Back from the toy maker. They mould plastics and pack kit toys, and they want a solar-powered build-it-yourself robot toy for children from eight up. It is a winged saucer with two engines that rolls on wheels in the sun. It is one of six toys that the same box can become, so the powered unit must lift out whole. They expect to sell 200,000 kits a year. This is a cheap product, and cost comes before refinement.

**What it must do**
- Run on nothing but the cell that they already buy: 18 x 20 x 2 mm, 1 V and 45 mA (0.045 W) in full sun. It has two 0.9 mm wires and a keyed two-pole plug at 2.0 mm pitch. Pulling the plug stops the toy.
- Roll straight over a smooth, level floor at 100 mm/s or more in full sun.
- With the sun 35 degrees up, on any side, catch at least 80% of what the cell gets face-on. The cell stays where the child sets it.
- Stay within 155 mm across, 90 mm long and 75 mm high, with the plug in and the cell at any angle (loose lead not counted), and within 45 g.
- Go together by hand, without tools or glue. No push may exceed 80 N, and it should survive 50 rebuilds.
- Take a clumsy sideways push of 3 N on the cell, or 2 N up or down on a wing tip.
- Survive a 60 °C windowsill.
- Meet EN 71-1, with no bare metal ends within reach.

**Their side**
- Their moulds can have two side slides at most.
- Their bench workers press and snap parts together, but don't solder.
- They have no paint shop. Markings come on a sticker sheet.

# The design

## What 45 milliwatts can push

At the 45 g limit the toy weighs 0.44 N. I assume that small wheels in plain bearings cost 5% of that, so rolling needs 0.022 N. At 100 mm/s this is only 2.2 mW. Power is ample; the problem is turning speed into force.

The motor must live on 45 mA. A low-current iron-cored motor weighs around 20 g, nearly half the allowance. A coreless 6 x 12 mm motor weighs 1.5 g and takes 35 mA at 1 V, giving 8,000 rpm and 0.02 mN·m. On 20 mm tyres, with 90% per gear stage:

| Reduction | Speed | Push at the floor | Verdict |
|---|---|---|---|
| None | 8,400 mm/s | 0.002 N | doesn't move |
| Two spur stages, 16:1 | 520 mm/s | 0.026 N | almost no reserve |
| **Three spur stages, 64:1** | **131 mm/s** | **0.093 N** | **chosen** |
| Four spur stages, 256:1 | 33 mm/s | 0.34 N | too slow |
| Worm, 64:1, about 40% | 131 mm/s | 0.05 N | half the push, and thrust on a 0.8 mm shaft |

Stalled, the motor gives 0.029 mN·m, or 0.135 N at the floor. I estimate that the tyres carry a third of a 35 g toy. With a friction of 0.7 they grip with 0.08 N, so they slip before the motor stalls.

## A gearbox that leaves whole

All three stages are 8 to 32 teeth, module 0.4, on 8 mm centres in one row. Two identical compound gears then link the three stages. Each is pressed on a 1 mm steel pin that runs in the case. The pin's bearings lie about 6 mm apart, which holds the gear squarer than its own 3.4 mm bore would on a fixed pin.

The case is two halves split through the shafts, pegged together, with the drive wheels outside. It drops into the base on three pegs and lifts out as a unit. A tube under the upper shell stops 0.3 mm above it, so it can't work loose in play.

The case reaches 8 mm below the axle. With 20 mm tyres that leaves 2 mm to the floor; 16 mm tyres would leave nothing.

## Rolling straight

A single castor would let the toy wander. Instead, two free wheels of 6.4 mm stand 38.4 mm apart, 26.6 mm behind the driven axle, with their direction fixed. They snap into forks under the base. The forks' inner cheeks end 1.2 mm above the floor, so this is a toy for smooth floors only.

## Following the sun

A cell lying flat on the roof gets sin 35° = 57%, which fails. A ball joint could aim it, but would let the child wind up the lead. I use a mast that swivels 90 degrees each way and a head that tilts 30 degrees each way; together they face any bearing. With the sun 35 degrees up, the cell is then 25 degrees off, and cos 25° = 91%.

About 3 g sits less than 10 mm above the tilt axis, which asks for some 0.15 mN·m at full tilt. The mast's head is slit into two leaves that press on the cheeks of a knuckle. I estimate 3 mN·m of friction there, to be tested.

## Joints for small hands

Screws need a tool, and hooks tire when they are sprung again and again. Fixed joints are therefore round pegs that clear their holes except at three to six narrow ribs, which stand 0.06 mm over the hole's diameter. The ribs give a little, so the grip depends less on mould tolerance than a full round press fit would. A nail notch in the seam beside each front peg starts the hull apart.

Mast and wings must turn, so they have a different peg. A tapered shank 8.2 mm long takes the side load. Two sprung prongs beyond it give friction, and their barbs hold the peg in.

- **Mast:** 3 N at the cell's upper edge at full tilt, 34.4 mm above the shank's support, is 103 N·mm. Over 5.9 mm³ that is about 17 MPa.
- **Wing:** 2 N at the tip gives 52 N·mm halfway along the rib. Over 2.4 mm³ that is 22 MPa.

ABS yields at about 40 MPa.

## Pieces and processes

At 200,000 a year moulds pay for every plastic piece. Colour is moulded in, and the wings have shallow recesses for stickers.

| Pieces | Material | Process | What it asks of the shape |
|---|---|---|---|
| Base, upper shell | ABS | injection moulding, two slides each | 1.5 mm walls; slides for fork bearings and wing sockets |
| Wings, pod halves, fans | ABS | injection moulding | parted at the stalk's axis, the pod's seam, the fan's back |
| Mast, knuckle | ABS | injection moulding, two slides each | mast cored from both ends |
| Cradle | ABS | injection moulding | parting follows the floor |
| Gearbox halves, all wheels | ABS | injection moulding | case parted in the shaft plane |
| Pinion, compound and output gears | acetal | injection moulding | central gate; low friction without much grease |
| Tyres | TPE | injection moulding | 0.4 mm smaller than the rim, so they grip it |
| Axle | C10C steel, nickel plated | cold heading, rolled knurls | gear seat and collar upset from the wire |
| Tape pads | foam | die cutting | flat, 1 mm thick |

Bought: motor, cell, plug and socket, and two ISO 2338 pins, 1 x 8 mm.

## Wires and the plug as switch

The motor comes with its lead already crimped into a keyed socket, so nobody solders. The socket's ears drop between a saddle, which takes the plug's pull, and two buttresses, which take its push. The upper shell closes over them.

Under the cell, both wires go round a drum and through a 1.65 mm gap. Two wires of 0.9 mm need 1.8 mm, so they are pinched and a tug shouldn't reach the solder. Beyond the cradle 68 mm of lead hang free. I estimate that the longest way to the socket, with swivel and tilt on their stops, takes 64 mm.

## Who assembles what

1. The factory presses the pinion on the motor, the pins in the compound gears and the output gear on the axle. It lays them in the lower case, rolls each gear into mesh, closes the case and presses on the wheels.
2. The factory pegs the cradle on its knuckle, threads the plug through, pinches the lead and tapes down the cell.
3. The child snaps in the rear wheels, sets gearbox and socket in the base, and presses on the shell.
4. Pods, wings, mast and cradle follow, then the plug.

To take out the drive, the child pulls the plug, lifts the shell and then the gearbox with its socket.

## Check against the brief

| Target | Verdict |
|---|---|
| 1 V, 45 mA cell only; unplugging stops it | met: the motor takes 35 mA |
| 100 mm/s, straight | 131 mm/s calculated; straightness to be tested |
| 80% of the sun at 35 degrees | met: 91% |
| Cell stays as set | to be tested |
| 155 x 90 x 75 mm | met: 140 x 79 x 66 mm, plug in, cell at full tilt |
| 45 g | about 35 g estimated; to be weighed |
| No tools or glue, 80 N | no tool or glue for the child; the shell needs an estimated 60 N, to be tested |
| 50 rebuilds | to be tested |
| 3 N on the cell, 2 N on a wing | mast peg and wing pass by calculation; snap joints and slit head to be tested, once the stress in the head's 1 mm leaves is worked out for push and preload together |
| 60 °C | ABS keeps its shape, as it softens only at about 90 °C; peg grip after long heat to be tested, and so is the friction of the preloaded prongs and mast head |
| EN 71-1, no bare metal ends | axle ends are closed in by the wheel hubs; standard to be tested |
| Powered unit lifts out whole | met |
| Two slides, no soldering, no paint | met |
| Low cost | not costed; moulds, bought parts and assembly must be priced before release |

**Weak spots**
- The small rear wheels stop at a paving joint.
- The lead has only about 4 mm to spare at the extreme aim, and that is an estimate. This stays open: the way must be measured with swivel and tilt on their stops, and if it is too long, the toy maker must be asked for a longer lead on the cell.
- Grip rests on an estimated third of the weight.

design.py (build123d, millimetres) builds the pieces and their assembly, and ends with product, the parts list, where each made piece names the folder of its shop programs. Its other words: bodies: what moves as one, the first standing still; joins: how the copies of a body hold; joints: a tree, each at 0 in the pose drawn; stops: copies that meet at the end of a range; couples: gears, screws, belts and cables; rolls: how it runs on the floor; cables: drawn only; order: each copy with the way it comes from, and how far; show: about six seconds of the product at work; slack: loose by nature, but captive; along: threaded on before the wire is fixed; yearly: how many are made in a year; spec: the ratings, loads, sizes and flows of such a product; drives: what moves each axis. Part 1 of 2:

FILE: design.py
"""Solar saucer: one build of a six-in-one push-together solar robot kit."""
import functools
import math

from build123d import *


# Mouldings
WALL, HULL_WALL, RIB_T = 1.2, 1.5, 1
DRAFT = 1
LEAD_IN = 0.3
PLAY = 0.15  # of running and sliding fits
CLOSE_PLAY = 0.05  # of the shanks and trunnions that are turned by hand
GRIP, PEG_RIB_FLAT, PEG_RIB_H = 0.06, 0.14, 0.3  # a peg is so much tight on its ribs only, so that it goes in and out by hand
CRUSH, CRUSH_RIB_R = 0.2, 0.3  # ribs that crush once, on the motor's shaft
SHANK_L, SHANK_TAPER = 8.2, 0.15  # the solid part of a turning peg, which bears its side loads
PRELOAD, SLIT_W = 0.3, 1.4  # two prongs are moulded so much wider than they sit, and give a hand joint its friction
PRONG_L, PRONG_FLAT, PRONG_PAD_L, BARB, BARB_LAND, BARB_L = 6, 0.8, 1, 0.45, 0.3, 1.4
SEAT_L = 2.8  # the longest seat that is moulded without draft

# Hull. Heights count from the seam; a ring is (inset from the rim, height).
SEAM_Z = 15
SAUCER_R = 31.5
NOSE_REACH = 6.5  # the plan is drawn out so far toward the nose
BAND_H = 3.2
RIM_RINGS = [(0, 0), (0.1, BAND_H), (0.5, 3.4), (1.7, 5.1), (2.1, 5.2)]
DOME_RINGS = [RIM_RINGS[-1], (3.6, 7.6), (6, 9.7), (9.4, 11.2), (13.5, 12.2)]
SKIRT_RINGS, SKIRT_START = [(1.9, 5), (3.1, 7.3), (4.2, 7.4), (3, 5)], 19  # a low panel on each rear quarter
BELT_END = 72
RIM_ROOM_RINGS = [(HULL_WALL, 0), (1.6, 2.3), (3.3, 4.3)]
DOME_ROOM_RINGS = [RIM_ROOM_RINGS[-1], (4.8, 6.7), (6.8, 8.4), (9.9, 9.8), (13.8, 10.7)]
FLOOR_Z = -7.5
FLOOR_TOP = FLOOR_Z + HULL_WALL
BOWL_RINGS = [(0, 0), (0.2, -1.8), (0.8, -3.4), (1.7, -4.7), (2.6, -5.5)]
BELLY_RINGS = [BOWL_RINGS[-1], (2.65, -5.9), (4, -6.8), (5.8, FLOOR_Z)]
STRAKE_RINGS, STRAKE_START = [(1.7, -4.4), (1.8, -5.3), (3, -5.9), (3.2, -5.4)], 38  # the belly's step jogs upward behind here
BOWL_ROOM_RINGS = [(HULL_WALL, 0), (1.7, -1.5), (2.4, -3.1), (4, -4.8), (6.3, FLOOR_TOP)]
POSTS = [(side * x, y, roof) for x, y, roof in ((19, 17, 8.8), (24, -8, 7.6)) for side in (-1, 1)]
POST_D, POST_PEG_D, POST_PEG_L = 3.4, 2.4, 3.6
PRY_ANGLE, PRY_R, PRY_DEPTH, PRY_H = 40, 8, 0.7, 0.9  # a nail notch in the seam beside each front peg
KEEPER_Y, KEEPER_D, KEEPER_ROOF, KEEPER_GAP = 13, 4.4, 15.6, 0.3  # a tube that keeps the gearbox down

# Spine: half plans from the tail's corner to the nose, at its foot, its crease and its top
SPINE_PLANS = {
    0: [(10.9, -32.1), (11.4, -24), (14, -15), (19, -6), (20.4, 2), (18.6, 10), (15.6, 18), (12, 28), (0, 31.6)],
    12.4: [(10.6, -31.7), (11, -24), (13.4, -15), (18.2, -6), (19.4, 2), (17.6, 10), (14.6, 18), (11, 27), (0, 30.4)],
    19.4: [(10, -29.2), (9.6, -23), (8.6, -15), (7.6, -6), (7, 2), (6.6, 9), (6.6, 16), (5.6, 22), (0, 24.4)],
}
CROWN_R, CROWN_Y, CROWN_Z, SPINE_BLEND = 120, -7, 19, 2.4
BIG_PAD = (-20.4, 20, 16, 19.2, 3.4, 6)  # y, height, top diameter, foot diameter, depth, tilt
SMALL_PAD = (3.4, 20.5, 7.6, 12, 3, 0)
PAD_BLEND, ROOT_BLEND = 1.2, 1.5
COCKPIT_Y, COCKPIT_Z, COCKPIT_TILT = 21.4, 16.9, -10
COCKPIT_W, COCKPIT_L, COCKPIT_H, COCKPIT_SLOPE = 8.6, 5.4, 3.4, 25
VENT_X, VENT_Y, VENT_Z, VENT_W, VENT_L, VENT_TILT = 20.8, -4.6, 11.9, 2, 3, 14

# Tail
TAIL_W, TAIL_Y, TAIL_ROOT_Y, TAIL_BOW = 22.4, -32.6, -20, 0.9
TAIL_TAPER, TAIL_CORNER = 5, 1
TAIL_PANEL = [(3, 1), (11.5, 1), (11.5, 6.6), (5.4, 6.6), (3, BAND_H)]
TAIL_PANEL_L = 4
HOOD_W, HOOD_H, HOOD_Y, HOOD_L = 8.6, 4.6, -34, 2
SADDLE_L, SADDLE_LIP = 1.7, 1

# Wings
WING_Z, WING_SEAT_X = 8.3, 28.8
WING_BOSS = [(30.6, 15, 3), (28.9, 6.6, 11.7)]  # outer x, length and height of its foot and its top
WING_BOSS_W, WING_BOSS_CORNER, WING_BOSS_BLEND = 14, 3, 1.9
WING_L, WING_W, WING_CORNER, WING_DROOP = 38, 18, 1.4, 2.5
WING_STALK_D, WING_STALK_L, SPOT_FACE_L = 3.8, 3, 2.5
WING_SHANK_D, WING_PEG_D = 4.4, 3.6  # the step between them stops the wing
WING_RIB_L, WING_RIB_T, WING_RIB_DROP = 24, 1.6, 2.8
LABEL_MARGIN, LABEL_DEPTH = 1, 0.2

# Pods. Their own y counts from the peg; a profile is (radius, y).
POD_X, POD_Y, POD_Z = 18, -18.5, 11.1
POD_R, POD_WAIST_Y, POD_FRONT, POD_REAR, POD_LIP_R = 6.5, -6, 4, -16.4, 4.7
POD_SIDE = [(4.4, POD_FRONT), (5.9, 0.8), (POD_R, POD_WAIST_Y), (6.3, -11), (5.5, -15.6)]
POD_ROOM_SIDE = [(3.4, POD_FRONT - WALL), (4.7, 0.5), (POD_R - WALL, POD_WAIST_Y), (5, -11), (4.6, -12.6)]
POD_RING_Y, POD_BAND, POD_BAND_R, POD_BLOCKS = 1, (-9.4, -12), (6.4, 6.15), 20
POD_HATCH_W, POD_HATCH_L = 6.6, 1.4
GROOVE_W, GROOVE_DEPTH = 0.35, 0.2
TROUGH_R, TROUGH_FRONT, TROUGH_REAR = POD_R + 0.2, 0.5, -20
COWL_R, COWL_H, COWL_END = 8.4, 0.5, 1.5
POD_PEG_D, POD_PEG_L = 3, 3.6
POD_PINS, POD_PIN_D, POD_PIN_L = [(0, 5.25), (-10, 5.5)], 2, 3  # y and height of each post
FAN_VIEW_D, FAN_Y, FAN_BLADES, FAN_RELIEF = 8, -15.4, 8, 0.5
FAN_HUB_R, FAN_RING_R, FAN_BAR = 0.9, 2.5, 0.4
FAN_D, FAN_T = 9, 1.5

# Mast and knuckle. Heights count from the mast's foot.
MAST_Y, MAST_Z = -6.5, 19.5
COLLAR_D, COLLAR_H, COLLAR_BLEND = 8.2, 1, 0.6
MAST_D, MAST_NECK_D, MAST_BLEND = 5.2, 3.4, 4
MAST_SHOULDER, MAST_NECK, MAST_HEAD = 7, 10, 11.6
MAST_PEG_D, MAST_PRONG_D = 4, 3.8
PEG_CORE, STEM_CORE = (1.5, -0.5), (1, 1)  # diameter and height of the blind ends of the holes that keep its wall even
MAST_TIP = -COLLAR_H - SHANK_L - PRONG_L - BARB_L
SWIVEL = 90  # each way; with the tilt, the cell then faces any bearing
KEY_W, KEY_R, KEY_H = 1.8, 3.8, 2  # a key under the collar ends the swivel
HEAD_W = 3.4
LEAF_ROOT, LEAF_GAP, LEAF_BLEND = 12.6, 1.4, 0.5  # the head is slit into two leaves, which spring against the knuckle
PIMPLE_D, PIMPLE_R = 0.9, 1.7  # each leaf bears on two pimples, before and behind the pivot
PIMPLE_PRELOADS = {1: 0.1, -1: 0.16}  # the leaf is softer behind, so that both press alike
PIVOT_Y, PIVOT_Z = -4, 16.5
PIVOT_D = 1.6
TRUNNION_X, GUIDE_X = 2.6, 2.25  # a trunnion's end, and the floor of the groove that it slides up to snap into its hole
RAMP_L, RAMP_H = 1.2, 0.25  # that floor begins as a shallow ramp, so that a light push snaps the knuckle on
TILT = 30
STOP_GAP, STOP_FRONT, STOP_REAR = 2.4, 6.2, 2.5  # from the pivot to the knuckle's roof, and along it
KNUCKLE_W, KNUCKLE_FRONT, KNUCKLE_REAR, KNUCKLE_H, KNUCKLE_DROP = 6.6, 7.2, -2.6, 6.7, 2.2

# Cradle and cell. Sizes count from the floor's underside, above the pivot.
CRADLE_W = 20.8
CRADLE_PEGS, CRADLE_PEG_D, CRADLE_PEG_L, CRADLE_CORE_D = (0.1, 4.5), 3, 2.8, 0.9
RAIL = [(12.4, 0.2), (12.4, 2.6), (11.2, 3.7), (7.5, 4.2), (4, 4.2), (3.3, 3.2), (-3, 3.1), (-6.4, 3.6),
        (-8.8, 2.2), (-10.2, -2.2), (-7.8, -1.4), (-5.2, 0.7), (5, 0.7), (7, 0)]
LUG_Y, LUG_T = 6.8, 0.6  # the rail's thick front end
APRON_Y, APRON_R, APRON_ARC, APRON_CORNER = -3, 10.5, 40, 2
APRON_RIBS = (-6.4, -3.8, 3.8, 6.4)
TAB_W = 4
BRIDGE_W, BRIDGE_FOOT, BRIDGE_TOP, ARCH_W, ARCH_TOP = 6.6, -2.2, 2, 5.4, -0.5
LEAD_SLOT_W, LEAD_SLOT_Y, LEAD_WINDOW_W, LEAD_WINDOW_L = 4, -2.8, 6.4, 4.4
SNUB_Y, SNUB_R, PINCH_GAP, PINCH_W = CRADLE_PEGS[1], 2.25, 1.65, 3  # the lead goes round a drum, and a rib pinches it there
LEG_X, LEG_Y, LEG_T, LEG_L, LEG_H, LEG_FLARE, TOE_R = 8.6, 4.8, 2.4, 5.6, 5.8, 2.2, 1.7
CELL_W, CELL_L, CELL_T, CELL_Y = 18, 20, 2, 0.8
CELL_FINGERS, FINGER_PITCH = 16, 1
CELL_PADS, BEAD_W, BEAD_L = {"black": -3.7, "red": -2.7}, 2.4, 2
BEAD_INSET = 0.7  # from the cell's rear edge, clear of the cradle's bridge
TAPE_X, TAPE_W, TAPE_L, TAPE_T, TAPE_CORNER = 6.6, 4.5, 19, 1, 0.5

# Running gear
REAR_X, REAR_Y = 19.2, -11.6
REAR_WHEEL_D, REAR_WHEEL_W, REAR_TREAD_R = 6.4, 1.6, 0.5
REAR_Z = REAR_WHEEL_D / 2 - SEAM_Z
STUB_D, STUB_L = 1.4, 3  # from the wheel's middle
CATCH = 0.3  # the inner stub snaps at least so deep into its cheek
FORK_W, FORK_GAP, FORK_L, FORK_PAD_L, FORK_DROP, FORK_PAD_DROP = 5.6, 2, 4.6, 3.6, 1.4, 0.5
SPRING_DROP = 2  # of the inner cheek
AXLE_Y, AXLE_D, AXLE_BEARING = 15, 2, 2.1
GEAR_SEAT_D, AXLE_COLLAR_D, AXLE_COLLAR_L = 2.4, 3.4, 0.6  # the output gear clears a wheel's knurl on its way to this seat
KNURL_PRESS = 0.03  # a bore is so much under the shaft that its knurl is rolled on
TYRE_D, TYRE_W, TYRE_RIBS, TYRE_STRETCH = 20, 2.4, 30, 0.4
RIM_D, RIM_W, RIM_FLANGE = 17, 3.6, 0.6
WHEEL_X, WHEEL_GAP, HUB_D, HUB_L, HUB_SEAT = 7, 0.3, 4.4, 4.2, 3.2
AXLE_L = 2 * (WHEEL_X + HUB_SEAT)  # the wheels' blind bores bottom on its ends
WHEEL_HOLES, WHEEL_HOLE_D, WHEEL_HOLE_R = 5, 3, 4.8
AXLE_Z = TYRE_D / 2
RIM_START = (HUB_L - RIM_W) / 2
TYRE_START = RIM_START + RIM_W - TYRE_W
SLOT_GAP = 0.8

# Gearbox: three stages of 8 to 32 teeth in a row, counted from the middle of the axle
MODULE, PINION_TEETH, WHEEL_TEETH = 0.4, 8, 32
SHIFT, BACKLASH = 0.4, 0.1
PINION_TOOTH, WHEEL_TOOTH = (0.85, 1.6), (1.2, 1.05)  # addendum and dedendum in modules; long wheel teeth keep a contact ratio of 1.2 with all play taken up
STAGE = WHEEL_TEETH // PINION_TEETH
CENTRES = MODULE * (PINION_TEETH + WHEEL_TEETH) / 2
SECOND_Y, FIRST_Y, MOTOR_Y = (-k * CENTRES for k in (1, 2, 3))
FIRST_X, SECOND_X, OUTPUT_X = -2.75, -0.85, 1.05  # left faces of the three wheels
WHEEL_FACE, PINION_FACE, END_PLAY = 1.2, 2.2, 0.15
GATE_D, GATE_ROOM = 2.4, 0.6  # pinion and compound gears are gated on their left faces; the scar has at least so much room
PIN_D, PIN_L = 1, 8  # ISO 2338
PIN_X = -4.2  # each pin is pressed in to a stop; its left end takes the gear's thrust that way
MOTOR_D, MOTOR_L, SHAFT_D, SHAFT_L = 6, 12, 0.8, 3  # 612 coreless motor
GEAR_BORE, PIN_BEARING, PIN_FLOAT, PINION_LAND = PIN_D - 0.03, PIN_D + 0.1, 0.4, 0.06
MOTOR_RIBS, MOTOR_RIB_L, MOTOR_GRIP = (3.5, 10.3), 1.2, 0.1
CASE_R, CASE_HALF, CASE_WALL = 7, 3.3, 1
OUTPUT_HUB_D, OUTPUT_HUB_L = 4.4, CASE_HALF - END_PLAY - AXLE_COLLAR_L - OUTPUT_X
THRUST_RIB_W, PINION_ROOM_D, LEAD_HOLE_D = 2.2, 5, 3
FLANGE_T = AXLE_Z - SEAM_Z - FLOOR_TOP
FLANGE_HALF, FLANGE_FRONT, FLANGE_REAR = WHEEL_X - WHEEL_GAP, 9.5, MOTOR_Y - 5.5
CASE_PEGS = [(0, 11.4), (-7.8, FIRST_Y), (7, MOTOR_Y - 7.6)]
CASE_PEG_D, CASE_PEG_L = 2, 3
GUIDE_RIBS, GUIDE_RIB_L, GUIDE_RIB_H = [(-FLANGE_HALF, MOTOR_Y, -1), (FLANGE_HALF, FIRST_Y + 1.5, 1)], 5, 2.5

# Connector: two poles at 2.0 pitch
PITCH = 2
SOCKET_W, SOCKET_H, SOCKET_L, SOCKET_KEY = 4.4, 2.4, 6.8, 0.4
SOCKET_Y, SOCKET_Z = -37.8, 1.4
EAR_W, EAR_L = 6.2, 1.1  # the flange that the tail traps it by
PLUG_W, PLUG_H, PLUG_L, PLUG_DEPTH = 5.1, 3.1, 6, 2.6
LOOP_X, LOOP_Z = -29, 44  # the middle of the bow that the plug swings through
PLUG_TILT, PLUG_LEAN, PLUG_TURN, PLUG_PUSH = 78, -42, 106, 8  # from hanging to seated; the push home is the last part of the lean
BUTTRESS_X, BUTTRESS_L = 2.5, 5
WIRE_D, MOTOR_WIRE_D = 0.9, 0.6
WIRE_PINS_X, WIRE_PINS_Y, WIRE_PIN_D, WIRE_PIN_H, WIRE_GAP = 9, -22.2, 1.6, 4.6, 2.2

UP = (Align.CENTER, Align.CENTER, Align.MIN)
DOWN = (Align.CENTER, Align.CENTER, Align.MAX)
AHEAD = (Align.CENTER, Align.MIN, Align.CENTER)
STANDING = (Align.CENTER, Align.MIN)
POD_PLACES = [(side * POD_X, POD_Y, POD_Z) for side in (-1, 1)]
POD_SEATS = [(x, y, z - TROUGH_R) for x, y, z in POD_PLACES]
GEARBOX_SEATS = [(x, AXLE_Y + y, FLOOR_TOP) for x, y in CASE_PEGS]
WING_PLANE = Plane(Location((WING_STALK_L, 0, 0), (0, WING_DROOP, 0)))


# Shared features

def downward(x=0, y=0, z=0):
    return Location((x, y, z), (180, 0, 0))


def along_x(x=0, y=0, z=0, side=1):
    return Location((x, y, z), (0, side * 90, 0))


def ribbed_peg(hole_d, length, ribs):
    """A drafted peg on z = 0 that clears its hole but for its straight ribs. It has a lead-in at its tip."""
    r, flat, root = (hole_d + GRIP) / 2, PEG_RIB_FLAT / 2, PEG_RIB_FLAT / 2 + 0.6 * PEG_RIB_H
    with BuildPart() as part:
        with BuildSketch(), PolarLocations(r, ribs, 90):
            Polygon((0, -flat), (0, flat), (-PEG_RIB_H, root), (-PEG_RIB_H, -root), align=None)
        extrude(amount=length)
        Cone(hole_d / 2 - 0.05, hole_d / 2 - 0.1, length, align=UP)
        with BuildSketch(Plane.XZ):
            Polygon((r - LEAD_IN, length), (r + LEAD_IN, length), (r + LEAD_IN, length - 4 * LEAD_IN), align=None)
        revolve(axis=Axis.Z, mode=Mode.SUBTRACT)
    return part.part


def ribbed_hole(shaft_d):
    """The section of a hole that clears a steel shaft but for three ribs, which crush on it."""
    tip_r = (shaft_d - CRUSH) / 2
    with BuildSketch() as hole:
        Circle((shaft_d + PLAY) / 2)
        with PolarLocations(tip_r + CRUSH_RIB_R - PINION_LAND, 3, 90):
            RegularPolygon(CRUSH_RIB_R, 3, rotation=180, mode=Mode.SUBTRACT)
        Circle(tip_r)
    return hole.sketch


def turning_peg(shank_d, hole_d):
    """A long tapered shank on z = 0, and two prongs beyond it. Their pads press in the hole's end, and their barbs catch behind it until they are pinched."""
    stem, pad_r, barb_r = hole_d / 2 - CLOSE_PLAY, (hole_d + PRELOAD) / 2, hole_d / 2 + BARB
    ledge = PRONG_L + 0.1
    with BuildPart() as part:
        with BuildSketch(Plane.XZ), Locations((0, SHANK_L)):
            Polygon((0, 0), (stem, 0), (stem, PRONG_L - 1.5 * PRONG_PAD_L), (pad_r, PRONG_L - PRONG_PAD_L), (pad_r, ledge), (barb_r, ledge),
                    (barb_r, ledge + BARB_LAND), (stem - 0.1, PRONG_L + BARB_L), (0, PRONG_L + BARB_L), align=None)
        revolve(axis=Axis.Z)
        Box(hole_d - 2 * PRONG_FLAT, 2 * hole_d, 2 * (SHANK_L + PRONG_L), align=UP, mode=Mode.INTERSECT)
        with BuildSketch(Plane.YZ), Locations((0, SHANK_L + PRONG_L)):
            SlotOverall(2 * PRONG_L - 0.2, SLIT_W, rotation=90)
        extrude(amount=hole_d, both=True, mode=Mode.SUBTRACT)
        Cone(shank_d / 2, (shank_d - SHANK_TAPER) / 2, SHANK_L, align=UP)
    return part.part


def turning_socket(shank_d, hole_d):
    """The hole of a turning peg, from z = 0 upward. It follows the shank's taper closely."""
    r, end = (shank_d + CLOSE_PLAY) / 2, SHANK_L + PRONG_L
    with BuildPart() as part:
        with BuildSketch(Plane.XZ):
            Polygon((0, 0), (r, 0), (r - SHANK_TAPER / 2, SHANK_L), (hole_d / 2 + 0.04, SHANK_L), (hole_d / 2, end - SEAT_L),
                    (hole_d / 2, end + 0.1), (0, end + 0.1), align=None)
        revolve(axis=Axis.Z)
    return part.part


def post(d, height):
    """A drafted boss on z = 0, d across at its tip."""
    with BuildPart() as part:
        Cone(d / 2 + height * math.tan(math.radians(DRAFT)), d / 2, height, align=UP)
    return part.part


def bore(d, depth, flare=0.2):
    """A hole from z = 0 upward: a tapered lead-in, then a straight seat that grips."""
    mouth = max(depth - SEAT_L, 0.2)
    with BuildPart() as part:
        with BuildSketch(Plane.XZ):
            Polygon((0, 0), (d / 2 + flare, 0), (d / 2, mouth), (d / 2, depth), (0, depth), align=None)
        revolve(axis=Axis.Z)
    return part.part


# Hull

def ring(inset, z):
    """The saucer's plan: round behind the wings, egg-shaped before them."""
    points = []
    for degrees in range(180, 540, 15):
        angle = math.radians(degrees)
        radius = SAUCER_R - inset + NOSE_REACH * max(math.cos(angle), 0) ** 4
        points.append((-radius * math.sin(angle), radius * math.cos(angle)))
    with BuildSketch(Plane.XY.offset(z)) as plan:
        with BuildLine():
            Spline(*points, periodic=True)
        make_face()
    return plan.sketch


def rings(table):
    return [ring(inset, z) for inset, z in table]


def rear_belt(table, start):
    """A raised belt on each rear quarter of the hull, from start degrees behind the wings to the tail."""
    with BuildPart() as part:
        with BuildSketch(Plane.XZ.rotated((0, 0, -start))):
            Polygon(*[(SAUCER_R - inset, z) for inset, z in table], align=None)
        revolve(axis=Axis.Z, revolution_arc=start - BELT_END)
        mirror(about=Plane.YZ)
    return part.part


def tail_plan(inset, z):
    """The tail's plan, with its bowed rear face."""
    x, y = TAIL_W / 2 - inset, TAIL_Y + inset
    with BuildSketch(Plane.XY.offset(z)) as plan:
        with BuildLine():
            ThreePointArc((-x, y), (0, y - TAIL_BOW), (x, y))
            Polyline((x, y), (x, TAIL_ROOT_Y), (-x, TAIL_ROOT_Y), (-x, y))
        make_face()
        fillet(plan.vertices().group_by(Axis.Y)[0], TAIL_CORNER)
    return plan.sketch


def spine(inset):
    """The raised back from the nose to the faceted tail, under a spherical crown."""
    with BuildPart() as part:
        for z, (corner, *flank, shoulder, nose) in SPINE_PLANS.items():
            right = [(corner[0] - inset, corner[1] + inset), *[(x - inset, y) for x, y in flank], (shoulder[0] - inset, shoulder[1] - inset)]
            left = [(-x, y) for x, y in reversed(right)]
            with BuildSketch(Plane.XY.offset(max(z - 0.6 * inset, 0))):
                with BuildLine():
                    Spline(*right, (0, nose[1] - inset), *left)
                    ThreePointArc(left[-1], (0, right[0][1] - TAIL_BOW), right[0])
                make_face()
        loft(ruled=True)
        with Locations((0, CROWN_Y, CROWN_Z - CROWN_R)):
            Sphere(CROWN_R - inset, rotation=(0, 90, 180), mode=Mode.INTERSECT)
        crown = part.faces().filter_by(GeomType.SPHERE)[0]
        fillet(crown.edges().sort_by(SortBy.LENGTH)[-1], SPINE_BLEND - inset)
    return part.part


def pad(y, z, top_d, foot_d, depth, tilt, inset):
    """A round raised pad on the spine."""
    with BuildPart() as part:
        with Locations(Location((0, y, z), (tilt, 0, 0))), Locations((0, 0, -inset)):
            Cone(foot_d / 2 - inset, top_d / 2 - inset, depth, align=DOWN)
        fillet(part.faces().sort_by(Axis.Z)[-1].edges(), PAD_BLEND)
    return part.part


def cockpit(inset):
    with BuildPart() as part:
        with BuildSketch(Plane(Location((0, COCKPIT_Y, COCKPIT_Z), (COCKPIT_TILT, 0, 0))).offset(-inset)):
            RectangleRounded(COCKPIT_W - 1.5 * inset, COCKPIT_L - 1.5 * inset, 2 - inset / 2)
        extrude(amount=-COCKPIT_H, taper=-COCKPIT_SLOPE)
        fillet(part.faces().sort_by(Axis.Z)[-1].edges(), PAD_BLEND)
    return part.part


def wing_boss(inset):
    """The shoulder that the right wing plugs into."""
    with BuildPart() as part:
        for x, length, z in WING_BOSS:
            with BuildSketch(Plane.XY.offset(z - inset)), Locations((x - inset, 0)):
                RectangleRounded(WING_BOSS_W, length - 2 * inset, WING_BOSS_CORNER - inset, align=(Align.MAX, Align.CENTER))
        loft(ruled=True)
        fillet(part.faces().sort_by(Axis.Z)[-1].edges(), WING_BOSS_BLEND - inset)
    return part.part


def trough(radius):
    """The open-topped bed of a pod."""
    with BuildPart() as part:
        with BuildSketch() as plan, Locations((0, (TROUGH_FRONT + TROUGH_REAR) / 2)):
            SlotCenterToCenter(TROUGH_FRONT - TROUGH_REAR, 2 * radius, rotation=90)
        extrude(amount=CROWN_Z - POD_Z + 2, taper=-3 * DRAFT)
        revolve(split(plan.sketch, Plane.YZ, mode=Mode.PRIVATE), axis=Axis.Y, revolution_arc=180)
    return part.part


def cowl():
    """A low lip round the front of each pod's bed."""
    with BuildPart() as part:
        with Locations(*[(x, y + TROUGH_FRONT, POD_Z) for x, y, _ in POD_PLACES]):
            Cone(COWL_R + 0.6, COWL_R - 0.6, 4 * BAND_H)
        with Locations((0, POD_Y + COWL_END, 0)):
            Box(2 * SAUCER_R, SAUCER_R, 2 * CROWN_Z, align=AHEAD, mode=Mode.INTERSECT)
        loft(rings([DOME_RINGS[0], *[(inset, z + COWL_H) for inset, z in DOME_RINGS[1:]]]), mode=Mode.INTERSECT)
    return part.part


def socket_notch():
    """The way through the tail for the base's saddle and the socket, and the room of the socket's ears."""
    top = SOCKET_Z + SOCKET_H / 2 + 0.1
    with BuildPart() as part:
        with Locations((0, TAIL_Y, 0)):
            Box(HOOD_W + 0.2, 2 * HOOD_L + 1, SOCKET_Z, align=UP)
            Box(SOCKET_W + 0.2, 2 * HOOD_L + 1, top, align=UP)
        with Locations((0, HOOD_Y + SADDLE_L, 0)):
            Box(EAR_W + 0.4, HOOD_L, top, align=(Align.CENTER, Align.MIN, Align.MIN))
    return part.part


def wing_hole(side):
    """The spot face, which leads a wing's peg in, and its socket."""
    with BuildPart() as part, Locations(along_x(side * WING_SEAT_X, 0, WING_Z, -side)):
        Cone(WING_SHANK_D / 2 + LEAD_IN, (WING_SHANK_D + CLOSE_PLAY) / 2, SPOT_FACE_L, align=DOWN)
        add(turning_socket(WING_SHANK_D, WING_PEG_D))
    return part.part


def wing_socket_boss():
    # the boss round the right wing's socket, cored from below across the prongs
    width, length = WING_SHANK_D + PLAY + 2 * RIB_T, SHANK_L + PRONG_L
    with BuildPart() as part:
        with BuildSketch(Plane((WING_SEAT_X - length, 0, WING_Z), (0, 1, 0), (1, 0, math.tan(math.radians(DRAFT))))):
            Circle(width / 2)
            Polygon((-width / 2, 0), (width / 2, 0), (width / 2 + 0.15, width + 1), (-width / 2 - 0.15, width + 1), align=None)
        extrude(amount=length + SPOT_FACE_L, dir=(1, 0, 0))
        with BuildSketch(Plane.XY.offset(WING_Z - width)), Locations((WING_SEAT_X - SHANK_L - PRONG_L / 2, 0)):
            RectangleRounded(PRONG_L - 2 * RIB_T, WING_PEG_D - 0.4, 0.5)
        extrude(amount=3 * width, taper=DRAFT, mode=Mode.SUBTRACT)
    return part.part


def mast_hole():
    """The seat of the mast's collar, the half-round recess that its key swings in, and its socket."""
    with BuildPart() as part:
        with Locations(downward(0, MAST_Y, MAST_Z - COLLAR_H)):
            Cone(KEY_R + PLAY, KEY_R + 0.1, KEY_H + 0.1, align=UP)
        with Locations((0, MAST_Y - KEY_W / 2, MAST_Z)):
            Box(COLLAR_D, COLLAR_D, COLLAR_D, align=AHEAD, mode=Mode.INTERSECT)
        with Locations(downward(0, MAST_Y, MAST_Z - COLLAR_H)):
            Cone(COLLAR_D / 2 + LEAD_IN, COLLAR_D / 2 + PLAY, COLLAR_H, align=DOWN)
            Cone(MAST_PEG_D / 2 + LEAD_IN, MAST_PEG_D / 2 - LEAD_IN, 2 * LEAD_IN, align=UP)
            add(turning_socket(MAST_PEG_D, MAST_PRONG_D))
    return part.part


@functools.cache
def shell_skin():
    """The upper shell's outside, with the holes that are formed from above."""
    with BuildPart() as part:
        loft(rings(RIM_RINGS), ruled=True)
        loft(rings(DOME_RINGS))
        add(spine(0))
        fillet(part.edges(Select.NEW).sort_by(SortBy.LENGTH)[-1], SPINE_BLEND)
        for hump in (pad(*BIG_PAD, 0), pad(*SMALL_PAD, 0), cockpit(0)):
            add(hump)
            fillet(part.edges(Select.NEW), ROOT_BLEND)
        with PolarLocations(0, 2):
            add(wing_boss(0))
        fillet(part.edges(Select.NEW).filter_by_position(Axis.Z, RIM_RINGS[-1][1] + 1, CROWN_Z), ROOT_BLEND)
        add(rear_belt(SKIRT_RINGS, SKIRT_START))
        add(cowl())
        # a low vent on each shoulder
        for side in (-1, 1):
            with BuildSketch(Plane(Location((side * VENT_X, VENT_Y, VENT_Z), (0, side * VENT_TILT, 0)))):
                RectangleRounded(VENT_W, VENT_L, 0.6)
            extrude(amount=-WALL, taper=-30)
        # tail: band, two raised panels and the hood over the socket
        loft([tail_plan(0, 0), tail_plan(0.1, BAND_H)])
        with BuildPart():
            loft([tail_plan(0.15, 0), tail_plan(0.3, 2 * BAND_H + 1)])
            with BuildSketch(Plane.XZ.offset(-TAIL_Y - TAIL_PANEL_L)):
                Polygon(*TAIL_PANEL, align=None)
                mirror(about=Plane.YZ)
            extrude(amount=2 * TAIL_PANEL_L, mode=Mode.INTERSECT)
        with BuildSketch(Plane.XZ.offset(-HOOD_Y)) as hood:
            Trapezoid(HOOD_W, HOOD_H, 90 - 2 * DRAFT, align=STANDING)
            fillet(hood.vertices().group_by(Axis.Y)[-1], TAIL_CORNER)
        extrude(amount=-HOOD_L)
        # beds and peg holes of the pods, and the mast's socket
        with Locations(*POD_PLACES):
            add(trough(TROUGH_R), mode=Mode.SUBTRACT)
        with Locations(*POD_SEATS):
            Cone(POD_PEG_D / 2 + 0.8, POD_PEG_D / 2 + 1.2, 2, align=UP, mode=Mode.SUBTRACT)
        with Locations(*[downward(*seat) for seat in POD_SEATS]):
            add(bore(POD_PEG_D, POD_PEG_L), mode=Mode.SUBTRACT)
        add(mast_hole(), mode=Mode.SUBTRACT)
    return part.part


@functools.cache
def shell_room():
    # the upper shell's inside
    with BuildPart() as part:
        loft(rings(RIM_ROOM_RINGS), ruled=True)
        loft(rings(DOME_ROOM_RINGS))
        add(spine(HULL_WALL))
        add([pad(*BIG_PAD, HULL_WALL), pad(*SMALL_PAD, HULL_WALL), cockpit(HULL_WALL)])
        with PolarLocations(0, 2):
            add(wing_boss(HULL_WALL))
        with Locations(*POD_PLACES):
            add(trough(TROUGH_R + HULL_WALL), mode=Mode.SUBTRACT)
        # bosses for the pods, the mast, the wings and the base's pegs
        with Locations(*[downward(*seat) for seat in POD_SEATS]):
            add(post(POD_PEG_D + 2 * WALL, POD_PEG_L), mode=Mode.SUBTRACT)
        with Locations(downward(0, MAST_Y, MAST_Z - COLLAR_H)):
            add([post(MAST_PRONG_D + 2 * WALL, SHANK_L + PRONG_L), post(2 * (KEY_R + WALL), KEY_H + WALL)], mode=Mode.SUBTRACT)
        with PolarLocations(0, 2):
            add(wing_socket_boss(), mode=Mode.SUBTRACT)
        for x, y, roof in POSTS:
            with Locations(downward(x, y, roof + 3)):
                add(post(POST_PEG_D + 2 * WALL, roof + 3), mode=Mode.SUBTRACT)
            with Locations((x, y, 0)):
                add([bore(POST_PEG_D, POST_PEG_L + 0.1), post(POST_PEG_D - 0.4, roof)])
        keeper_foot = AXLE_Z - SEAM_Z + CASE_R + CASE_WALL + KEEPER_GAP
        with Locations(downward(0, KEEPER_Y, KEEPER_ROOF + 1)):
            add(post(KEEPER_D, KEEPER_ROOF + 1 - keeper_foot), mode=Mode.SUBTRACT)
        with Locations((0, KEEPER_Y, keeper_foot)):
            add(post(KEEPER_D - 2 * RIB_T - 0.4, KEEPER_ROOF - keeper_foot))
        add(socket_notch())
    return part.part


def make_upper_shell():
    with BuildPart() as part:
        add(shell_skin())
        add(shell_room(), mode=Mode.SUBTRACT)
        add([wing_hole(-1), wing_hole(1)], mode=Mode.SUBTRACT)
    return part.part


def fork():
    """Two cheeks about the right rear wheel's axis. The outer one has a pad; the inner one is bevelled, and springs over the wheel's stub."""
    reach = FLOOR_Z + 0.5 - REAR_Z
    with BuildPart() as part:
        for side, length, width, drop in ((1, FORK_L, RIB_T, FORK_DROP), (1, FORK_PAD_L, (FORK_W - FORK_GAP) / 2, FORK_PAD_DROP), (-1, FORK_L, RIB_T, SPRING_DROP)):
            with BuildSketch(Plane.XY.offset(reach)), Locations((side * (FORK_GAP + width) / 2, 0)):
                Rectangle(width + 0.1, length + 0.1)
            extrude(amount=-reach - drop, taper=DRAFT / 2)
        for side, drop in ((1, FORK_DROP), (-1, SPRING_DROP)):
            with BuildSketch(Plane.YZ), Locations((-FORK_L / 2, -drop), (FORK_L / 2, -drop)):
                Rectangle(WALL, WALL, rotation=45)
            extrude(amount=side * FORK_W, mode=Mode.SUBTRACT)
        with BuildSketch(Plane.XZ), Locations((-FORK_GAP / 2, -SPRING_DROP)):
            Polygon((0.1, 0), (0.1, 1), (-CATCH - 0.05, 0), align=None)
        extrude(amount=FORK_L, both=True, mode=Mode.SUBTRACT)
    return part.part


def fork_hole(side):
    """The bearings of a rear wheel's stubs: a hole in the inner cheek, and a notch that opens downward in the outer one."""
    d = STUB_D + PLAY
    with BuildPart() as part:
        with Locations(along_x(side * REAR_X, REAR_Y, REAR_Z)):
            Cylinder(d / 2, 2 * STUB_L)
        with BuildSketch(Plane.YZ.offset(side * REAR_X)), Locations((REAR_Y, REAR_Z)):
            Polygon((-d / 2, 0), (-d / 2 - 0.1, -FORK_DROP), (d / 2 + 0.1, -FORK_DROP), (d / 2, 0), align=None)
        extrude(amount=side * STUB_L)
    return part.part


def tail_box(inset, floor):
    """The base's tail, which leans in toward the floor."""
    with BuildPart() as part:
        loft([tail_plan(inset, 0), tail_plan(inset - floor * math.tan(math.radians(TAIL_TAPER)), floor)])
        fillet(part.faces().sort_by(Axis.Z)[0].edges(), 0.8)
    return part.part


@functools.cache
def base_skin():
    """The base's outside, with its forks and floor openings."""
    with BuildPart() as part:
        loft(rings(BOWL_RINGS))
        loft(rings(BELLY_RINGS), ruled=True)
        add(rear_belt(STRAKE_RINGS, STRAKE_START))
        add(tail_box(0, FLOOR_Z))
        with Locations(Location((-REAR_X, REAR_Y, REAR_Z), (0, 0, 180)), Location((REAR_X, REAR_Y, REAR_Z))):
            add(fork())
        with BuildSketch(Plane.XZ.offset(-HOOD_Y)) as lip:
            Rectangle(HOOD_W, SADDLE_LIP, align=(Align.CENTER, Align.MAX))
            fillet(lip.vertices().group_by(Axis.Y)[0], 0.8)
        extrude(amount=-WALL)
        # bosses for the gearbox's pegs, and openings for it and the drive wheels
        with Locations(*[downward(*seat) for seat in GEARBOX_SEATS]):
            add(post(CASE_PEG_D + 2 * WALL, CASE_PEG_L))
        with BuildSketch(Plane.XY.offset(FLOOR_TOP)), Locations((0, AXLE_Y)):
            with Locations((0, FIRST_Y / 2)):
                Rectangle(2 * (CASE_HALF + WALL) + 0.4, 2 * (CASE_R + CASE_WALL) - FIRST_Y + 0.2)
            with Locations(((MOTOR_L - CASE_HALF) / 2, MOTOR_Y)):
                Rectangle(MOTOR_L + CASE_HALF + 2 * WALL + 0.4, MOTOR_D + 2 * WALL + 0.2)
            Rectangle(2 * WHEEL_X, HUB_D + 0.6)
            with GridLocations(2 * WHEEL_X + HUB_L, 0, 2, 1):
                RectangleRounded(RIM_W + 2 * SLOT_GAP, TYRE_D + 2 * SLOT_GAP, 1)
        extrude(amount=-2 * HULL_WALL, mode=Mode.SUBTRACT)
    return part.part


@functools.cache
def base_room():
    # the base's inside
    with BuildPart() as part:
        loft(rings(BOWL_ROOM_RINGS))
        add(tail_box(HULL_WALL, FLOOR_TOP))
    return part.part


def base_holes():
    # what is formed from above: the seats of the gearbox's pegs, and the two nail notches
    rim = SAUCER_R + NOSE_REACH * math.cos(math.radians(PRY_ANGLE)) ** 4
    with BuildPart() as part:
        with Locations(*[downward(*seat) for seat in GEARBOX_SEATS]):
            add(bore(CASE_PEG_D, CASE_PEG_L))
        with PolarLocations(rim + PRY_R - PRY_DEPTH, 2, 90 - PRY_ANGLE, 4 * PRY_ANGLE):
            Cone(PRY_R - 0.1, PRY_R, PRY_H, align=DOWN)
    return part.part


def buttress(root):
    # a drafted rib on the tail's wall, with a step for one ear of the socket
    wall, back = HOOD_Y + SADDLE_L, SOCKET_Y + SOCKET_L + 0.1
    bed, top = SOCKET_Z - SOCKET_H / 2, SOCKET_Z + SOCKET_H / 2
    with BuildPart() as part:
        with BuildSketch(Plane.XZ.offset(-wall)), Locations((0, root)):
            Trapezoid(WALL, top - root, 90 - 0.7 * DRAFT, align=STANDING)
        extrude(amount=wall - back - BUTTRESS_L)
        with BuildSketch(Plane.YZ):
            Polygon((wall + 0.5, root), (back + BUTTRESS_L, root), (back + WALL + LEAD_IN, top), (back + LEAD_IN, top), (back, top - 2 * LEAD_IN),
                    (back, bed), (wall, bed), (wall, 0), align=None)
        extrude(amount=WALL, both=True, mode=Mode.INTERSECT)
    return part.part


@functools.cache
def base_fittings():
    # pegs for the shell, guides for the gearbox and the leads, and the socket's seat
    root = FLOOR_TOP - 0.4
    with BuildPart() as part:
        with Locations(*[(x, y, root) for x, y, _ in POSTS]):
            add(post(POST_D, -root))
        with Locations(*[(x, y, 0) for x, y, _ in POSTS]):
            add(ribbed_peg(POST_PEG_D, POST_PEG_L, 3))
        with BuildSketch(Plane.XY.offset(root)), Locations(*[(x + side * (RIB_T / 2 + 0.2), AXLE_Y + y) for x, y, side in GUIDE_RIBS]):
            Rectangle(RIB_T + 0.1, GUIDE_RIB_L)
        extrude(amount=GUIDE_RIB_H, taper=DRAFT)
        with Locations((WIRE_PINS_X, WIRE_PINS_Y, root)), GridLocations(0, WIRE_GAP + WIRE_PIN_D, 1, 2):
            add(post(WIRE_PIN_D, WIRE_PIN_H))
        # the socket's ears drop in between the saddle, which bears the plug's pull, and two buttresses, which bear its push
        with Locations((-BUTTRESS_X, 0, 0), (BUTTRESS_X, 0, 0)):
            add(buttress(root))
        with Locations((0, HOOD_Y, 0)):
            Box(HOOD_W, SADDLE_L, SOCKET_Z - 0.1, align=(Align.CENTER, Align.MIN, Align.MIN))
        with BuildSketch(Plane.XZ.offset(-HOOD_Y)), Locations((0, SOCKET_Z - SOCKET_H / 2)):
            Trapezoid(SOCKET_W + 0.1 + 2 * LEAD_IN, SOCKET_H, 97, align=STANDING)
        extrude(amount=-SADDLE_L, mode=Mode.SUBTRACT)
    return part.part


def make_base():
    with BuildPart() as part:
        add(base_skin())
        add(base_room(), mode=Mode.SUBTRACT)
        add(base_fittings())
        add([base_holes(), fork_hole(-1), fork_hole(1)], mode=Mode.SUBTRACT)
    return part.part


# Wings and pods

def make_wing():
    with BuildPart() as part:
        with BuildSketch(WING_PLANE):
            RectangleRounded(WING_L, WING_W, WING_CORNER, align=(Align.MIN, Align.CENTER))
        extrude(amount=WALL / 2, both=True, taper=10)
        with BuildSketch(WING_PLANE.offset(WALL / 2)), Locations((WING_L / 2, 0)):
            RectangleRounded(WING_L - 2 * LABEL_MARGIN, WING_W - 2 * LABEL_MARGIN, WING_CORNER / 2)
        extrude(amount=-LABEL_DEPTH, mode=Mode.SUBTRACT)
        # the stalk runs on into the shell as a turning peg
        r = WING_STALK_D / 2
        with BuildSketch():
            Polygon((0, 0), (WING_STALK_L + 0.9, 0), (WING_STALK_L + 0.9, 0.5), (WING_STALK_L, r - 0.2), (LEAD_IN, r), (0, WING_SHANK_D / 2), align=None)
        revolve(axis=Axis.X)
        with Locations(along_x(side=-1)):
            add(turning_peg(WING_SHANK_D, WING_PEG_D))
        # a rib under the plate carries the stalk on
        end = WING_STALK_L + WING_RIB_L
        sag = WING_RIB_L * math.tan(math.radians(WING_DROOP))
        with BuildSketch(Plane.XZ):
            Polygon((1, -WALL), (WING_STALK_L + 1, -WING_RIB_DROP), (end, -sag - WALL / 2 - 0.1), (end, -sag), (1, 0), align=None)
        extrude(amount=WING_RIB_T / 2, both=True)
    return part.part


def pod_profile(inset):
    with BuildSketch() as profile:
        with BuildLine():
            side = Spline(*[(r - inset, y) for r, y in POD_SIDE])
            lip = TangentArc(side @ 1, (POD_LIP_R - inset, POD_REAR), tangent=side % 1)
            Polyline(lip @ 1, (0, POD_REAR), (0, POD_FRONT), side @ 0)
        make_face()
    return profile.sketch


def pod_room():
    """The hollow of a pod, with the fan's groove and the opening behind it."""
    view, seat, back = FAN_VIEW_D / 2, (FAN_D + PLAY) / 2, FAN_Y + FAN_T + PLAY
    with BuildPart() as part:
        with BuildSketch():
            with BuildLine():
                side = Spline(*POD_ROOM_SIDE)
                Polyline(side @ 1, (view, back + RIB_T), (view, back), (seat, back), (seat, FAN_Y), (view, FAN_Y),
                         (view + LEAD_IN, POD_REAR), (0, POD_REAR), (0, POD_FRONT - WALL), side @ 0)
            make_face()
        revolve(axis=Axis.Y)
    return part.part


def band_grooves():
    """The grooves between the blocks of the band, above z = 0. The upper flank of each runs out in the line of draw."""
    with BuildPart() as part:
        for k in range(POD_BLOCKS // 4):
            angle = (k + 0.5) * 360 / POD_BLOCKS
            for y, radius in zip(POD_BAND, POD_BAND_R):
                low, high = (Vector(radius - GROOVE_DEPTH, side * GROOVE_W / 2).rotate(Axis.Z, angle) for side in (-1, 1))
                with BuildSketch(Plane.XZ.offset(-y)):
                    Polygon(low, low + Vector(1, 0).rotate(Axis.Z, angle - 10), high + Vector(0, 2).rotate(Axis.Z, 2 * DRAFT), high, align=None)
            loft()
        mirror(about=Plane.YZ)
    return part.part


def pod_half(top):
    """Half a pod, above or below z = 0."""
    across = 3 * POD_R
    with BuildPart() as part:
        revolve(pod_profile(0), axis=Axis.Y, revolution_arc=-180 if top else 180)
        # ring grooves and the hatch's lines, all of one depth
        with BuildPart(mode=Mode.SUBTRACT):
            with Locations(*[(0, y, 0) for y in (POD_RING_Y, *POD_BAND)]):
                Box(across, GROOVE_W, across)
            if top:
                with BuildSketch(), Locations((0, POD_BAND[0])):
                    Rectangle(GROOVE_W, POD_RING_Y - POD_BAND[0], align=STANDING)
                    Trapezoid(POD_HATCH_W, POD_HATCH_L, 50, align=STANDING)
                    Trapezoid(POD_HATCH_W - 2.5 * GROOVE_W, POD_HATCH_L - GROOVE_W, 50, align=STANDING, mode=Mode.SUBTRACT)
                extrude(amount=across)
            revolve(pod_profile(GROOVE_DEPTH), axis=Axis.Y, mode=Mode.SUBTRACT)
        with Locations(Rot(0, 0 if top else 180, 0)):
            add(band_grooves(), mode=Mode.SUBTRACT)
        add(pod_room(), mode=Mode.SUBTRACT)
    return part.part


def make_pod_top():
    with BuildPart() as part:
        add(pod_half(True))
        for y, height in POD_PINS:
            with Locations(downward(0, y, height)):
                add(post(POD_PIN_D + 0.8, height))
            with Locations(downward(0, y)):
                add(ribbed_peg(POD_PIN_D, POD_PIN_L, 4))
    return part.part


def make_pod_bottom():
    with BuildPart() as part:
        add(pod_half(False))
        for y, height in POD_PINS:
            with Locations((0, y, -height)):
                add(post(POD_PIN_D + 2 * WALL - 0.2, height))
            with Locations(downward(0, y)):
                add([bore(POD_PIN_D, POD_PIN_L + 0.2), post(POD_PIN_D - 0.4, height - 0.5)], mode=Mode.SUBTRACT)
        # foot and peg that stand in the shell's trough
        foot = POD_PINS[0][1]
        with Locations(downward(z=-foot)):
            add(post(POD_PEG_D + WALL, TROUGH_R - foot))
        with Locations(downward(z=-TROUGH_R)):
            add(ribbed_peg(POD_PEG_D, POD_PEG_L - 0.2, 6))
    return part.part


def make_fan():
    with BuildPart() as part:
        Cylinder(FAN_D / 2, FAN_T, align=DOWN)
        with BuildSketch():
            Circle(FAN_VIEW_D / 2 - FAN_BAR)
            Circle(FAN_RING_R + FAN_BAR / 2, mode=Mode.SUBTRACT)
            Circle(FAN_RING_R - FAN_BAR / 2)
            Circle(FAN_HUB_R, mode=Mode.SUBTRACT)
            with PolarLocations(FAN_VIEW_D / 4, FAN_BLADES):
                Rectangle(FAN_VIEW_D / 2, FAN_BAR, mode=Mode.SUBTRACT)
            Circle(FAN_HUB_R - FAN_BAR)
        extrude(amount=-FAN_RELIEF, mode=Mode.SUBTRACT)
    return part.part


# Mast and cell

def on_stop(angle, along):
    """A point of the knuckle's roof when it is tilted by that angle."""
    a = math.radians(angle)
    return PIVOT_Y + along * math.cos(a) - STOP_GAP * math.sin(a), PIVOT_Z + along * math.sin(a) + STOP_GAP * math.cos(a)


def mast_core(d, end, mouth):
    # a drafted hole on the mast's axis
    with BuildPart() as part:
        with BuildSketch(Plane.XZ):
            Polygon((0, end), (d / 2, end), (d / 2 + abs(mouth - end) * math.tan(math.radians(0.6 * DRAFT)), mouth), (0, mouth), align=None)
        revolve(axis=Axis.Z)
    return part.part


def head_slit():
    # the gap between the head's leaves, and the stem's core below it
    with BuildPart() as part:
        with BuildSketch(Plane.XZ) as gap, Locations((0, LEAF_ROOT)):
            Trapezoid(LEAF_GAP, PIVOT_Z + STOP_GAP + 1 - LEAF_ROOT, 90 + 0.6 * DRAFT, align=STANDING)
            fillet(gap.vertices().group_by(Axis.Y)[0], LEAF_BLEND)
        extrude(amount=KNUCKLE_FRONT + 1, both=True)
        add(mast_core(*STEM_CORE, LEAF_ROOT + LEAF_BLEND))
    return part.part


def trunnions():
    """One outside each leaf, between its pimples. Its end is bevelled above, where the knuckle's cheek rides over it."""
    r = PIVOT_D / 2
    with BuildPart() as part:
        with Locations(along_x(HEAD_W / 2)):
            Cylinder(r, TRUNNION_X - HEAD_W / 2, align=UP)
        with BuildSketch(Plane.XZ):
            Polygon((TRUNNION_X, 0), (TRUNNION_X, r), (GUIDE_X - 0.1, r), align=None)
        extrude(amount=r, both=True, mode=Mode.SUBTRACT)
        for side, preload in PIMPLE_PRELOADS.items():
            with Locations(along_x(HEAD_W / 2, side * PIMPLE_R)):
                Cone(PIMPLE_D / 2, PIMPLE_D / 4, PLAY / 2 + preload, align=UP)
        mirror(about=Plane.YZ)
    return part.part


def make_mast():
    with BuildPart() as part:
        with BuildSketch(Plane.XZ) as stem:
            Polygon((0, -COLLAR_H), (COLLAR_D / 2, -COLLAR_H), (COLLAR_D / 2, 0), (MAST_D / 2, 0), (MAST_D / 2, MAST_SHOULDER), (MAST_NECK_D / 2, MAST_NECK),
                    (MAST_NECK_D / 2, MAST_HEAD + 0.5), (0, MAST_HEAD + 0.5), align=None)
            fillet(stem.vertices().filter_by_position(Axis.Y, MAST_SHOULDER, MAST_NECK), MAST_BLEND)
            fillet(stem.vertices().filter_by_position(Axis.Y, -0.1, 0.1), COLLAR_BLEND)
        revolve(axis=Axis.Z)
        with Locations(downward(z=-COLLAR_H)):
            add(turning_peg(MAST_PEG_D, MAST_PRONG_D))
        with BuildSketch(Plane.XY.offset(-COLLAR_H)):
            Circle(KEY_R)
            Rectangle(KEY_W, KEY_R, align=STANDING, mode=Mode.INTERSECT)
        extrude(amount=-KEY_H)
        # head: a tongue whose two shoulders end the tilt
        with BuildSketch(Plane.YZ):
            Polygon((MAST_D / 2, MAST_HEAD), on_stop(-TILT, STOP_FRONT), on_stop(-TILT, 1), (PIVOT_Y, PIVOT_Z), on_stop(TILT, -0.6),
                    on_stop(TILT, -STOP_REAR), (PIVOT_Y - PIMPLE_R - 0.5, PIVOT_Z - 1), (-MAST_D / 2, MAST_HEAD), align=None)
            with Locations((PIVOT_Y, PIVOT_Z)):
                Circle(STOP_GAP - 0.4)
        extrude(amount=HEAD_W / 2, both=True)
        with Locations((0, PIVOT_Y, PIVOT_Z)):
            add(trunnions())
        add([head_slit(), mast_core(*PEG_CORE, MAST_TIP)], mode=Mode.SUBTRACT)
    return part.part

def make_knuckle():
    """Its origin is the pivot."""
    length, middle = KNUCKLE_FRONT - KNUCKLE_REAR, (KNUCKLE_FRONT + KNUCKLE_REAR) / 2
    with BuildPart() as part:
        with BuildSketch(Plane.XY.offset(KNUCKLE_H)), Locations((0, middle)):
            RectangleRounded(KNUCKLE_W, length, 0.6)
        extrude(amount=-KNUCKLE_H - KNUCKLE_DROP, taper=DRAFT * 0.6)
        with BuildSketch(Plane.XZ), Locations((0, STOP_GAP)):
            Trapezoid(HEAD_W + PLAY + 0.08, STOP_GAP + KNUCKLE_DROP, 90 - DRAFT * 0.6, align=(Align.CENTER, Align.MAX))
        extrude(amount=length, both=True, mode=Mode.SUBTRACT)
        with BuildSketch(Plane.YZ):
            with Locations((KNUCKLE_REAR, -KNUCKLE_DROP)):
                Rectangle(1.8, 1.8, rotation=45)
            Circle((PIVOT_D + CLOSE_PLAY) / 2)
        extrude(amount=KNUCKLE_W, both=True, mode=Mode.SUBTRACT)
        # a flared groove in each cheek leads a trunnion up to its hole
        with BuildPart(mode=Mode.SUBTRACT):
            with BuildSketch(Plane.YZ):
                Trapezoid(PIVOT_D + 2 * LEAD_IN, KNUCKLE_DROP, 82, align=(Align.CENTER, Align.MAX))
            extrude(amount=KNUCKLE_W, both=True)
            with BuildSketch(Plane.XZ):
                Polygon((0, 0), (0, -KNUCKLE_DROP), (GUIDE_X + RAMP_H, -KNUCKLE_DROP), (GUIDE_X, RAMP_L - KNUCKLE_DROP), (GUIDE_X, 0), align=None)
                mirror(about=Plane.YZ)
            extrude(amount=PIVOT_D, both=True, mode=Mode.INTERSECT)
        with Locations(*[downward(0, y, KNUCKLE_H) for y in CRADLE_PEGS]):
            add(bore(CRADLE_PEG_D, CRADLE_PEG_L + 0.2), mode=Mode.SUBTRACT)
    return part.part


def apron_point(radius, angle):
    a = math.radians(angle)
    return APRON_Y - radius * math.sin(a), WALL - APRON_R + radius * math.cos(a)


APRON_END = apron_point(APRON_R, APRON_ARC)[0]


def make_cradle():
    inner = CRADLE_W / 2 - WALL
    front = CELL_Y + CELL_L / 2 + 0.1
    with BuildPart() as part:
        # floor, curving down into a ribbed apron
        with BuildSketch(Plane.YZ):
            with BuildLine():
                top = ThreePointArc(*[apron_point(APRON_R, a) for a in (0, APRON_ARC / 2, APRON_ARC)])
                under = ThreePointArc(*[apron_point(APRON_R - WALL, a) for a in (0, APRON_ARC / 2, APRON_ARC)])
                Polyline(top @ 1, (APRON_END, (under @ 1).Y), under @ 1)
                Polyline(under @ 0, (front + WALL, 0), (front + WALL, WALL), top @ 0)
            make_face()
        extrude(amount=inner, both=True)
        with BuildSketch(Plane.XY.offset(WALL)), Locations((0, APRON_END)):
            Rectangle(2 * inner, APRON_CORNER, align=STANDING)
            RectangleRounded(2 * inner, CELL_L, APRON_CORNER, align=STANDING, mode=Mode.SUBTRACT)
        extrude(amount=BRIDGE_FOOT - 2 * WALL, mode=Mode.SUBTRACT)
        for x in APRON_RIBS:
            with BuildSketch(Plane.YZ.offset(x)):
                with BuildLine():
                    nose = TangentArc((APRON_END + 2.6, WALL), apron_point(APRON_R - 0.1, APRON_ARC - 1), tangent=(-1, 0))
                    Polyline(nose @ 1, apron_point(APRON_R - WALL / 2, APRON_ARC / 2), (APRON_Y, WALL / 2), (APRON_Y, WALL), nose @ 0)
                make_face()
            extrude(amount=RIB_T / 2, both=True)
        # the lead leaves through a slot and under a bridge, which parts the apron into two lobes
        with BuildSketch(Plane.XY.offset(WALL)), Locations((0, APRON_END)):
            Rectangle(LEAD_SLOT_W, LEAD_SLOT_Y - APRON_END, align=STANDING)
            with Locations((0, LEAD_SLOT_Y - LEAD_WINDOW_L - APRON_END)):
                Rectangle(LEAD_WINDOW_W, LEAD_WINDOW_L, align=STANDING)
        extrude(amount=BRIDGE_FOOT - 2 * WALL, mode=Mode.SUBTRACT)
        with BuildSketch(Plane.XZ.offset(-APRON_END)), Locations((0, BRIDGE_FOOT)):
            Trapezoid(BRIDGE_W, BRIDGE_TOP - BRIDGE_FOOT, 72, align=STANDING)
        extrude(amount=-RIB_T)
        with BuildSketch(Plane.XZ.offset(-APRON_END)), Locations((0, ARCH_TOP)):
            Trapezoid(ARCH_W, 2 * WALL, 65, align=(Align.CENTER, Align.MAX))
        extrude(amount=-2 * WALL, mode=Mode.SUBTRACT)
        # the lead's strain relief: a drum, and a rib that pinches both wires against it
        with BuildSketch(Plane.XY.offset(WALL)), Locations((0, SNUB_Y)):
            Circle(SNUB_R)
            Circle(SNUB_R - RIB_T, mode=Mode.SUBTRACT)
            with Locations((0, SNUB_R + PINCH_GAP)):
                SlotOverall(PINCH_W, RIB_T, align=STANDING)
        extrude(amount=WIRE_D)
        # the cell lies against a tab at the front
        with Locations((0, front, 0)):
            Box(TAB_W, WALL, WALL + TAPE_T + CELL_T * 0.7, align=(Align.CENTER, Align.MIN, Align.MIN))
        # a rail and a leg on each side
        for side in (-1, 1):
            with BuildSketch(Plane.YZ.offset(side * inner)) as rail:
                Polygon(*RAIL, align=None)
                fillet(rail.vertices(), 1)
            extrude(amount=side * WALL)
            with BuildSketch(Plane.YZ.offset(side * CRADLE_W / 2)):
                add(rail.sketch_local)
                split(bisect_by=Plane.YZ.offset(LUG_Y))
            extrude(amount=side * LUG_T)
            for z, draft, flare in ((1, 0, LEG_FLARE), (-LEG_H, 0.12, 0)):
                with BuildSketch(Plane.XY.offset(z)), Locations((side * LEG_X, LEG_Y + flare / 2)):
                    RectangleRounded(LEG_T - 2 * draft, LEG_L + flare - 2 * draft, 0.4)
            loft()
            with Locations(along_x(side * LEG_X, LEG_Y, -LEG_H)):
                Cylinder(TOE_R, LEG_T - 0.6)
        with Locations(*[downward(0, y) for y in CRADLE_PEGS]):
            add(ribbed_peg(CRADLE_PEG_D, CRADLE_PEG_L, 6))
        with Locations(*[downward(0, y, WALL) for y in CRADLE_PEGS]):
            add(post(CRADLE_CORE_D, CRADLE_PEG_L), mode=Mode.SUBTRACT)
    return part.part


def make_tape_pad():
    with BuildPart() as part:
        with BuildSketch():
            RectangleRounded(TAPE_W, TAPE_L, TAPE_CORNER)
        extrude(amount=TAPE_T)
    return part.part


def make_solar_cell():
    with BuildPart() as part:
        with BuildSketch():
            RectangleRounded(CELL_W, CELL_L, 1)
        extrude(amount=CELL_T)
        fillet(part.faces().sort_by(Axis.Z)[-1].edges(), 0.9)
        with Locations((0, 0, CELL_T)), GridLocations(FINGER_PITCH, 0, CELL_FINGERS, 1):
            Box(0.15, CELL_L - 2.4, 0.06)
        # a bead of resin covers the solder joints
        with Locations((sum(CELL_PADS.values()) / 2, BEAD_INSET - CELL_L / 2, 0)):
            Box(BEAD_W, BEAD_L, WIRE_D, align=(Align.CENTER, Align.MIN, Align.MAX))
    return part.part


# Connector

def make_socket():
    """The keyed crimp housing on the motor's lead. Its origin is the middle of its mouth; it runs toward +y."""
    with BuildPart() as part:
        Box(SOCKET_W, SOCKET_L, SOCKET_H, align=AHEAD)
        chamfer(part.edges().filter_by(Axis.Y).group_by(Axis.Z)[-1], SOCKET_KEY)
        with Locations((0, SOCKET_L - EAR_L, 0)):
            Box(EAR_W, EAR_L, SOCKET_H, align=AHEAD)
        with BuildSketch(Plane.XZ), GridLocations(PITCH, 0, 2, 1):
            Rectangle(0.7, 0.8)
        extrude(amount=-PLUG_DEPTH, mode=Mode.SUBTRACT)
        # the windows that its two contacts latch in
        with BuildSketch(Plane.XY.offset(SOCKET_H / 2)), Locations((0, PLUG_DEPTH / 2)), GridLocations(PITCH, 0, 2, 1):
            Rectangle(0.8, 1.2)
        extrude(amount=-0.3, mode=Mode.SUBTRACT)
    return part.part


def make_plug():
    """Its origin is the middle of its mouth; the lead enters at -y."""
    with BuildPart() as part:
        Box(PLUG_W, PLUG_L, PLUG_H, align=(Align.CENTER, Align.MAX, Align.CENTER))
        fillet(part.edges().filter_by(Axis.Y), 0.3)
        # a raised grip on each face
        with Locations((0, -PLUG_L, 0)):
            Box(PLUG_W - 1, PLUG_L - PLUG_DEPTH + 0.6, PLUG_H + 0.6, align=AHEAD)
        with BuildSketch(Plane.XZ) as mouth:
            Rectangle(SOCKET_W + PLAY, SOCKET_H + PLAY)
            chamfer(mouth.vertices().group_by(Axis.Y)[-1], SOCKET_KEY)
        extrude(amount=PLUG_DEPTH, mode=Mode.SUBTRACT)
        with BuildSketch(Plane.XZ.offset(PLUG_DEPTH)), GridLocations(PITCH, 0, 2, 1):
            Circle(0.25)
        extrude(amount=0.6 - PLUG_DEPTH)
    return part.part


# Wheels

def make_rear_wheel():
    """Moulded in one with its two stubs; the long one lies outside."""
    with BuildPart() as part:
        Cylinder(REAR_WHEEL_D / 2, REAR_WHEEL_W)
        fillet(part.edges().filter_by(GeomType.CIRCLE), REAR_TREAD_R)
        Cylinder(STUB_D / 2, STUB_L, align=UP)
        chamfer(part.edges().sort_by(Axis.Z)[-1], 0.2)
        Cylinder(STUB_D / 2, FORK_GAP - REAR_WHEEL_W / 2 + CATCH, align=DOWN)
    return part.part
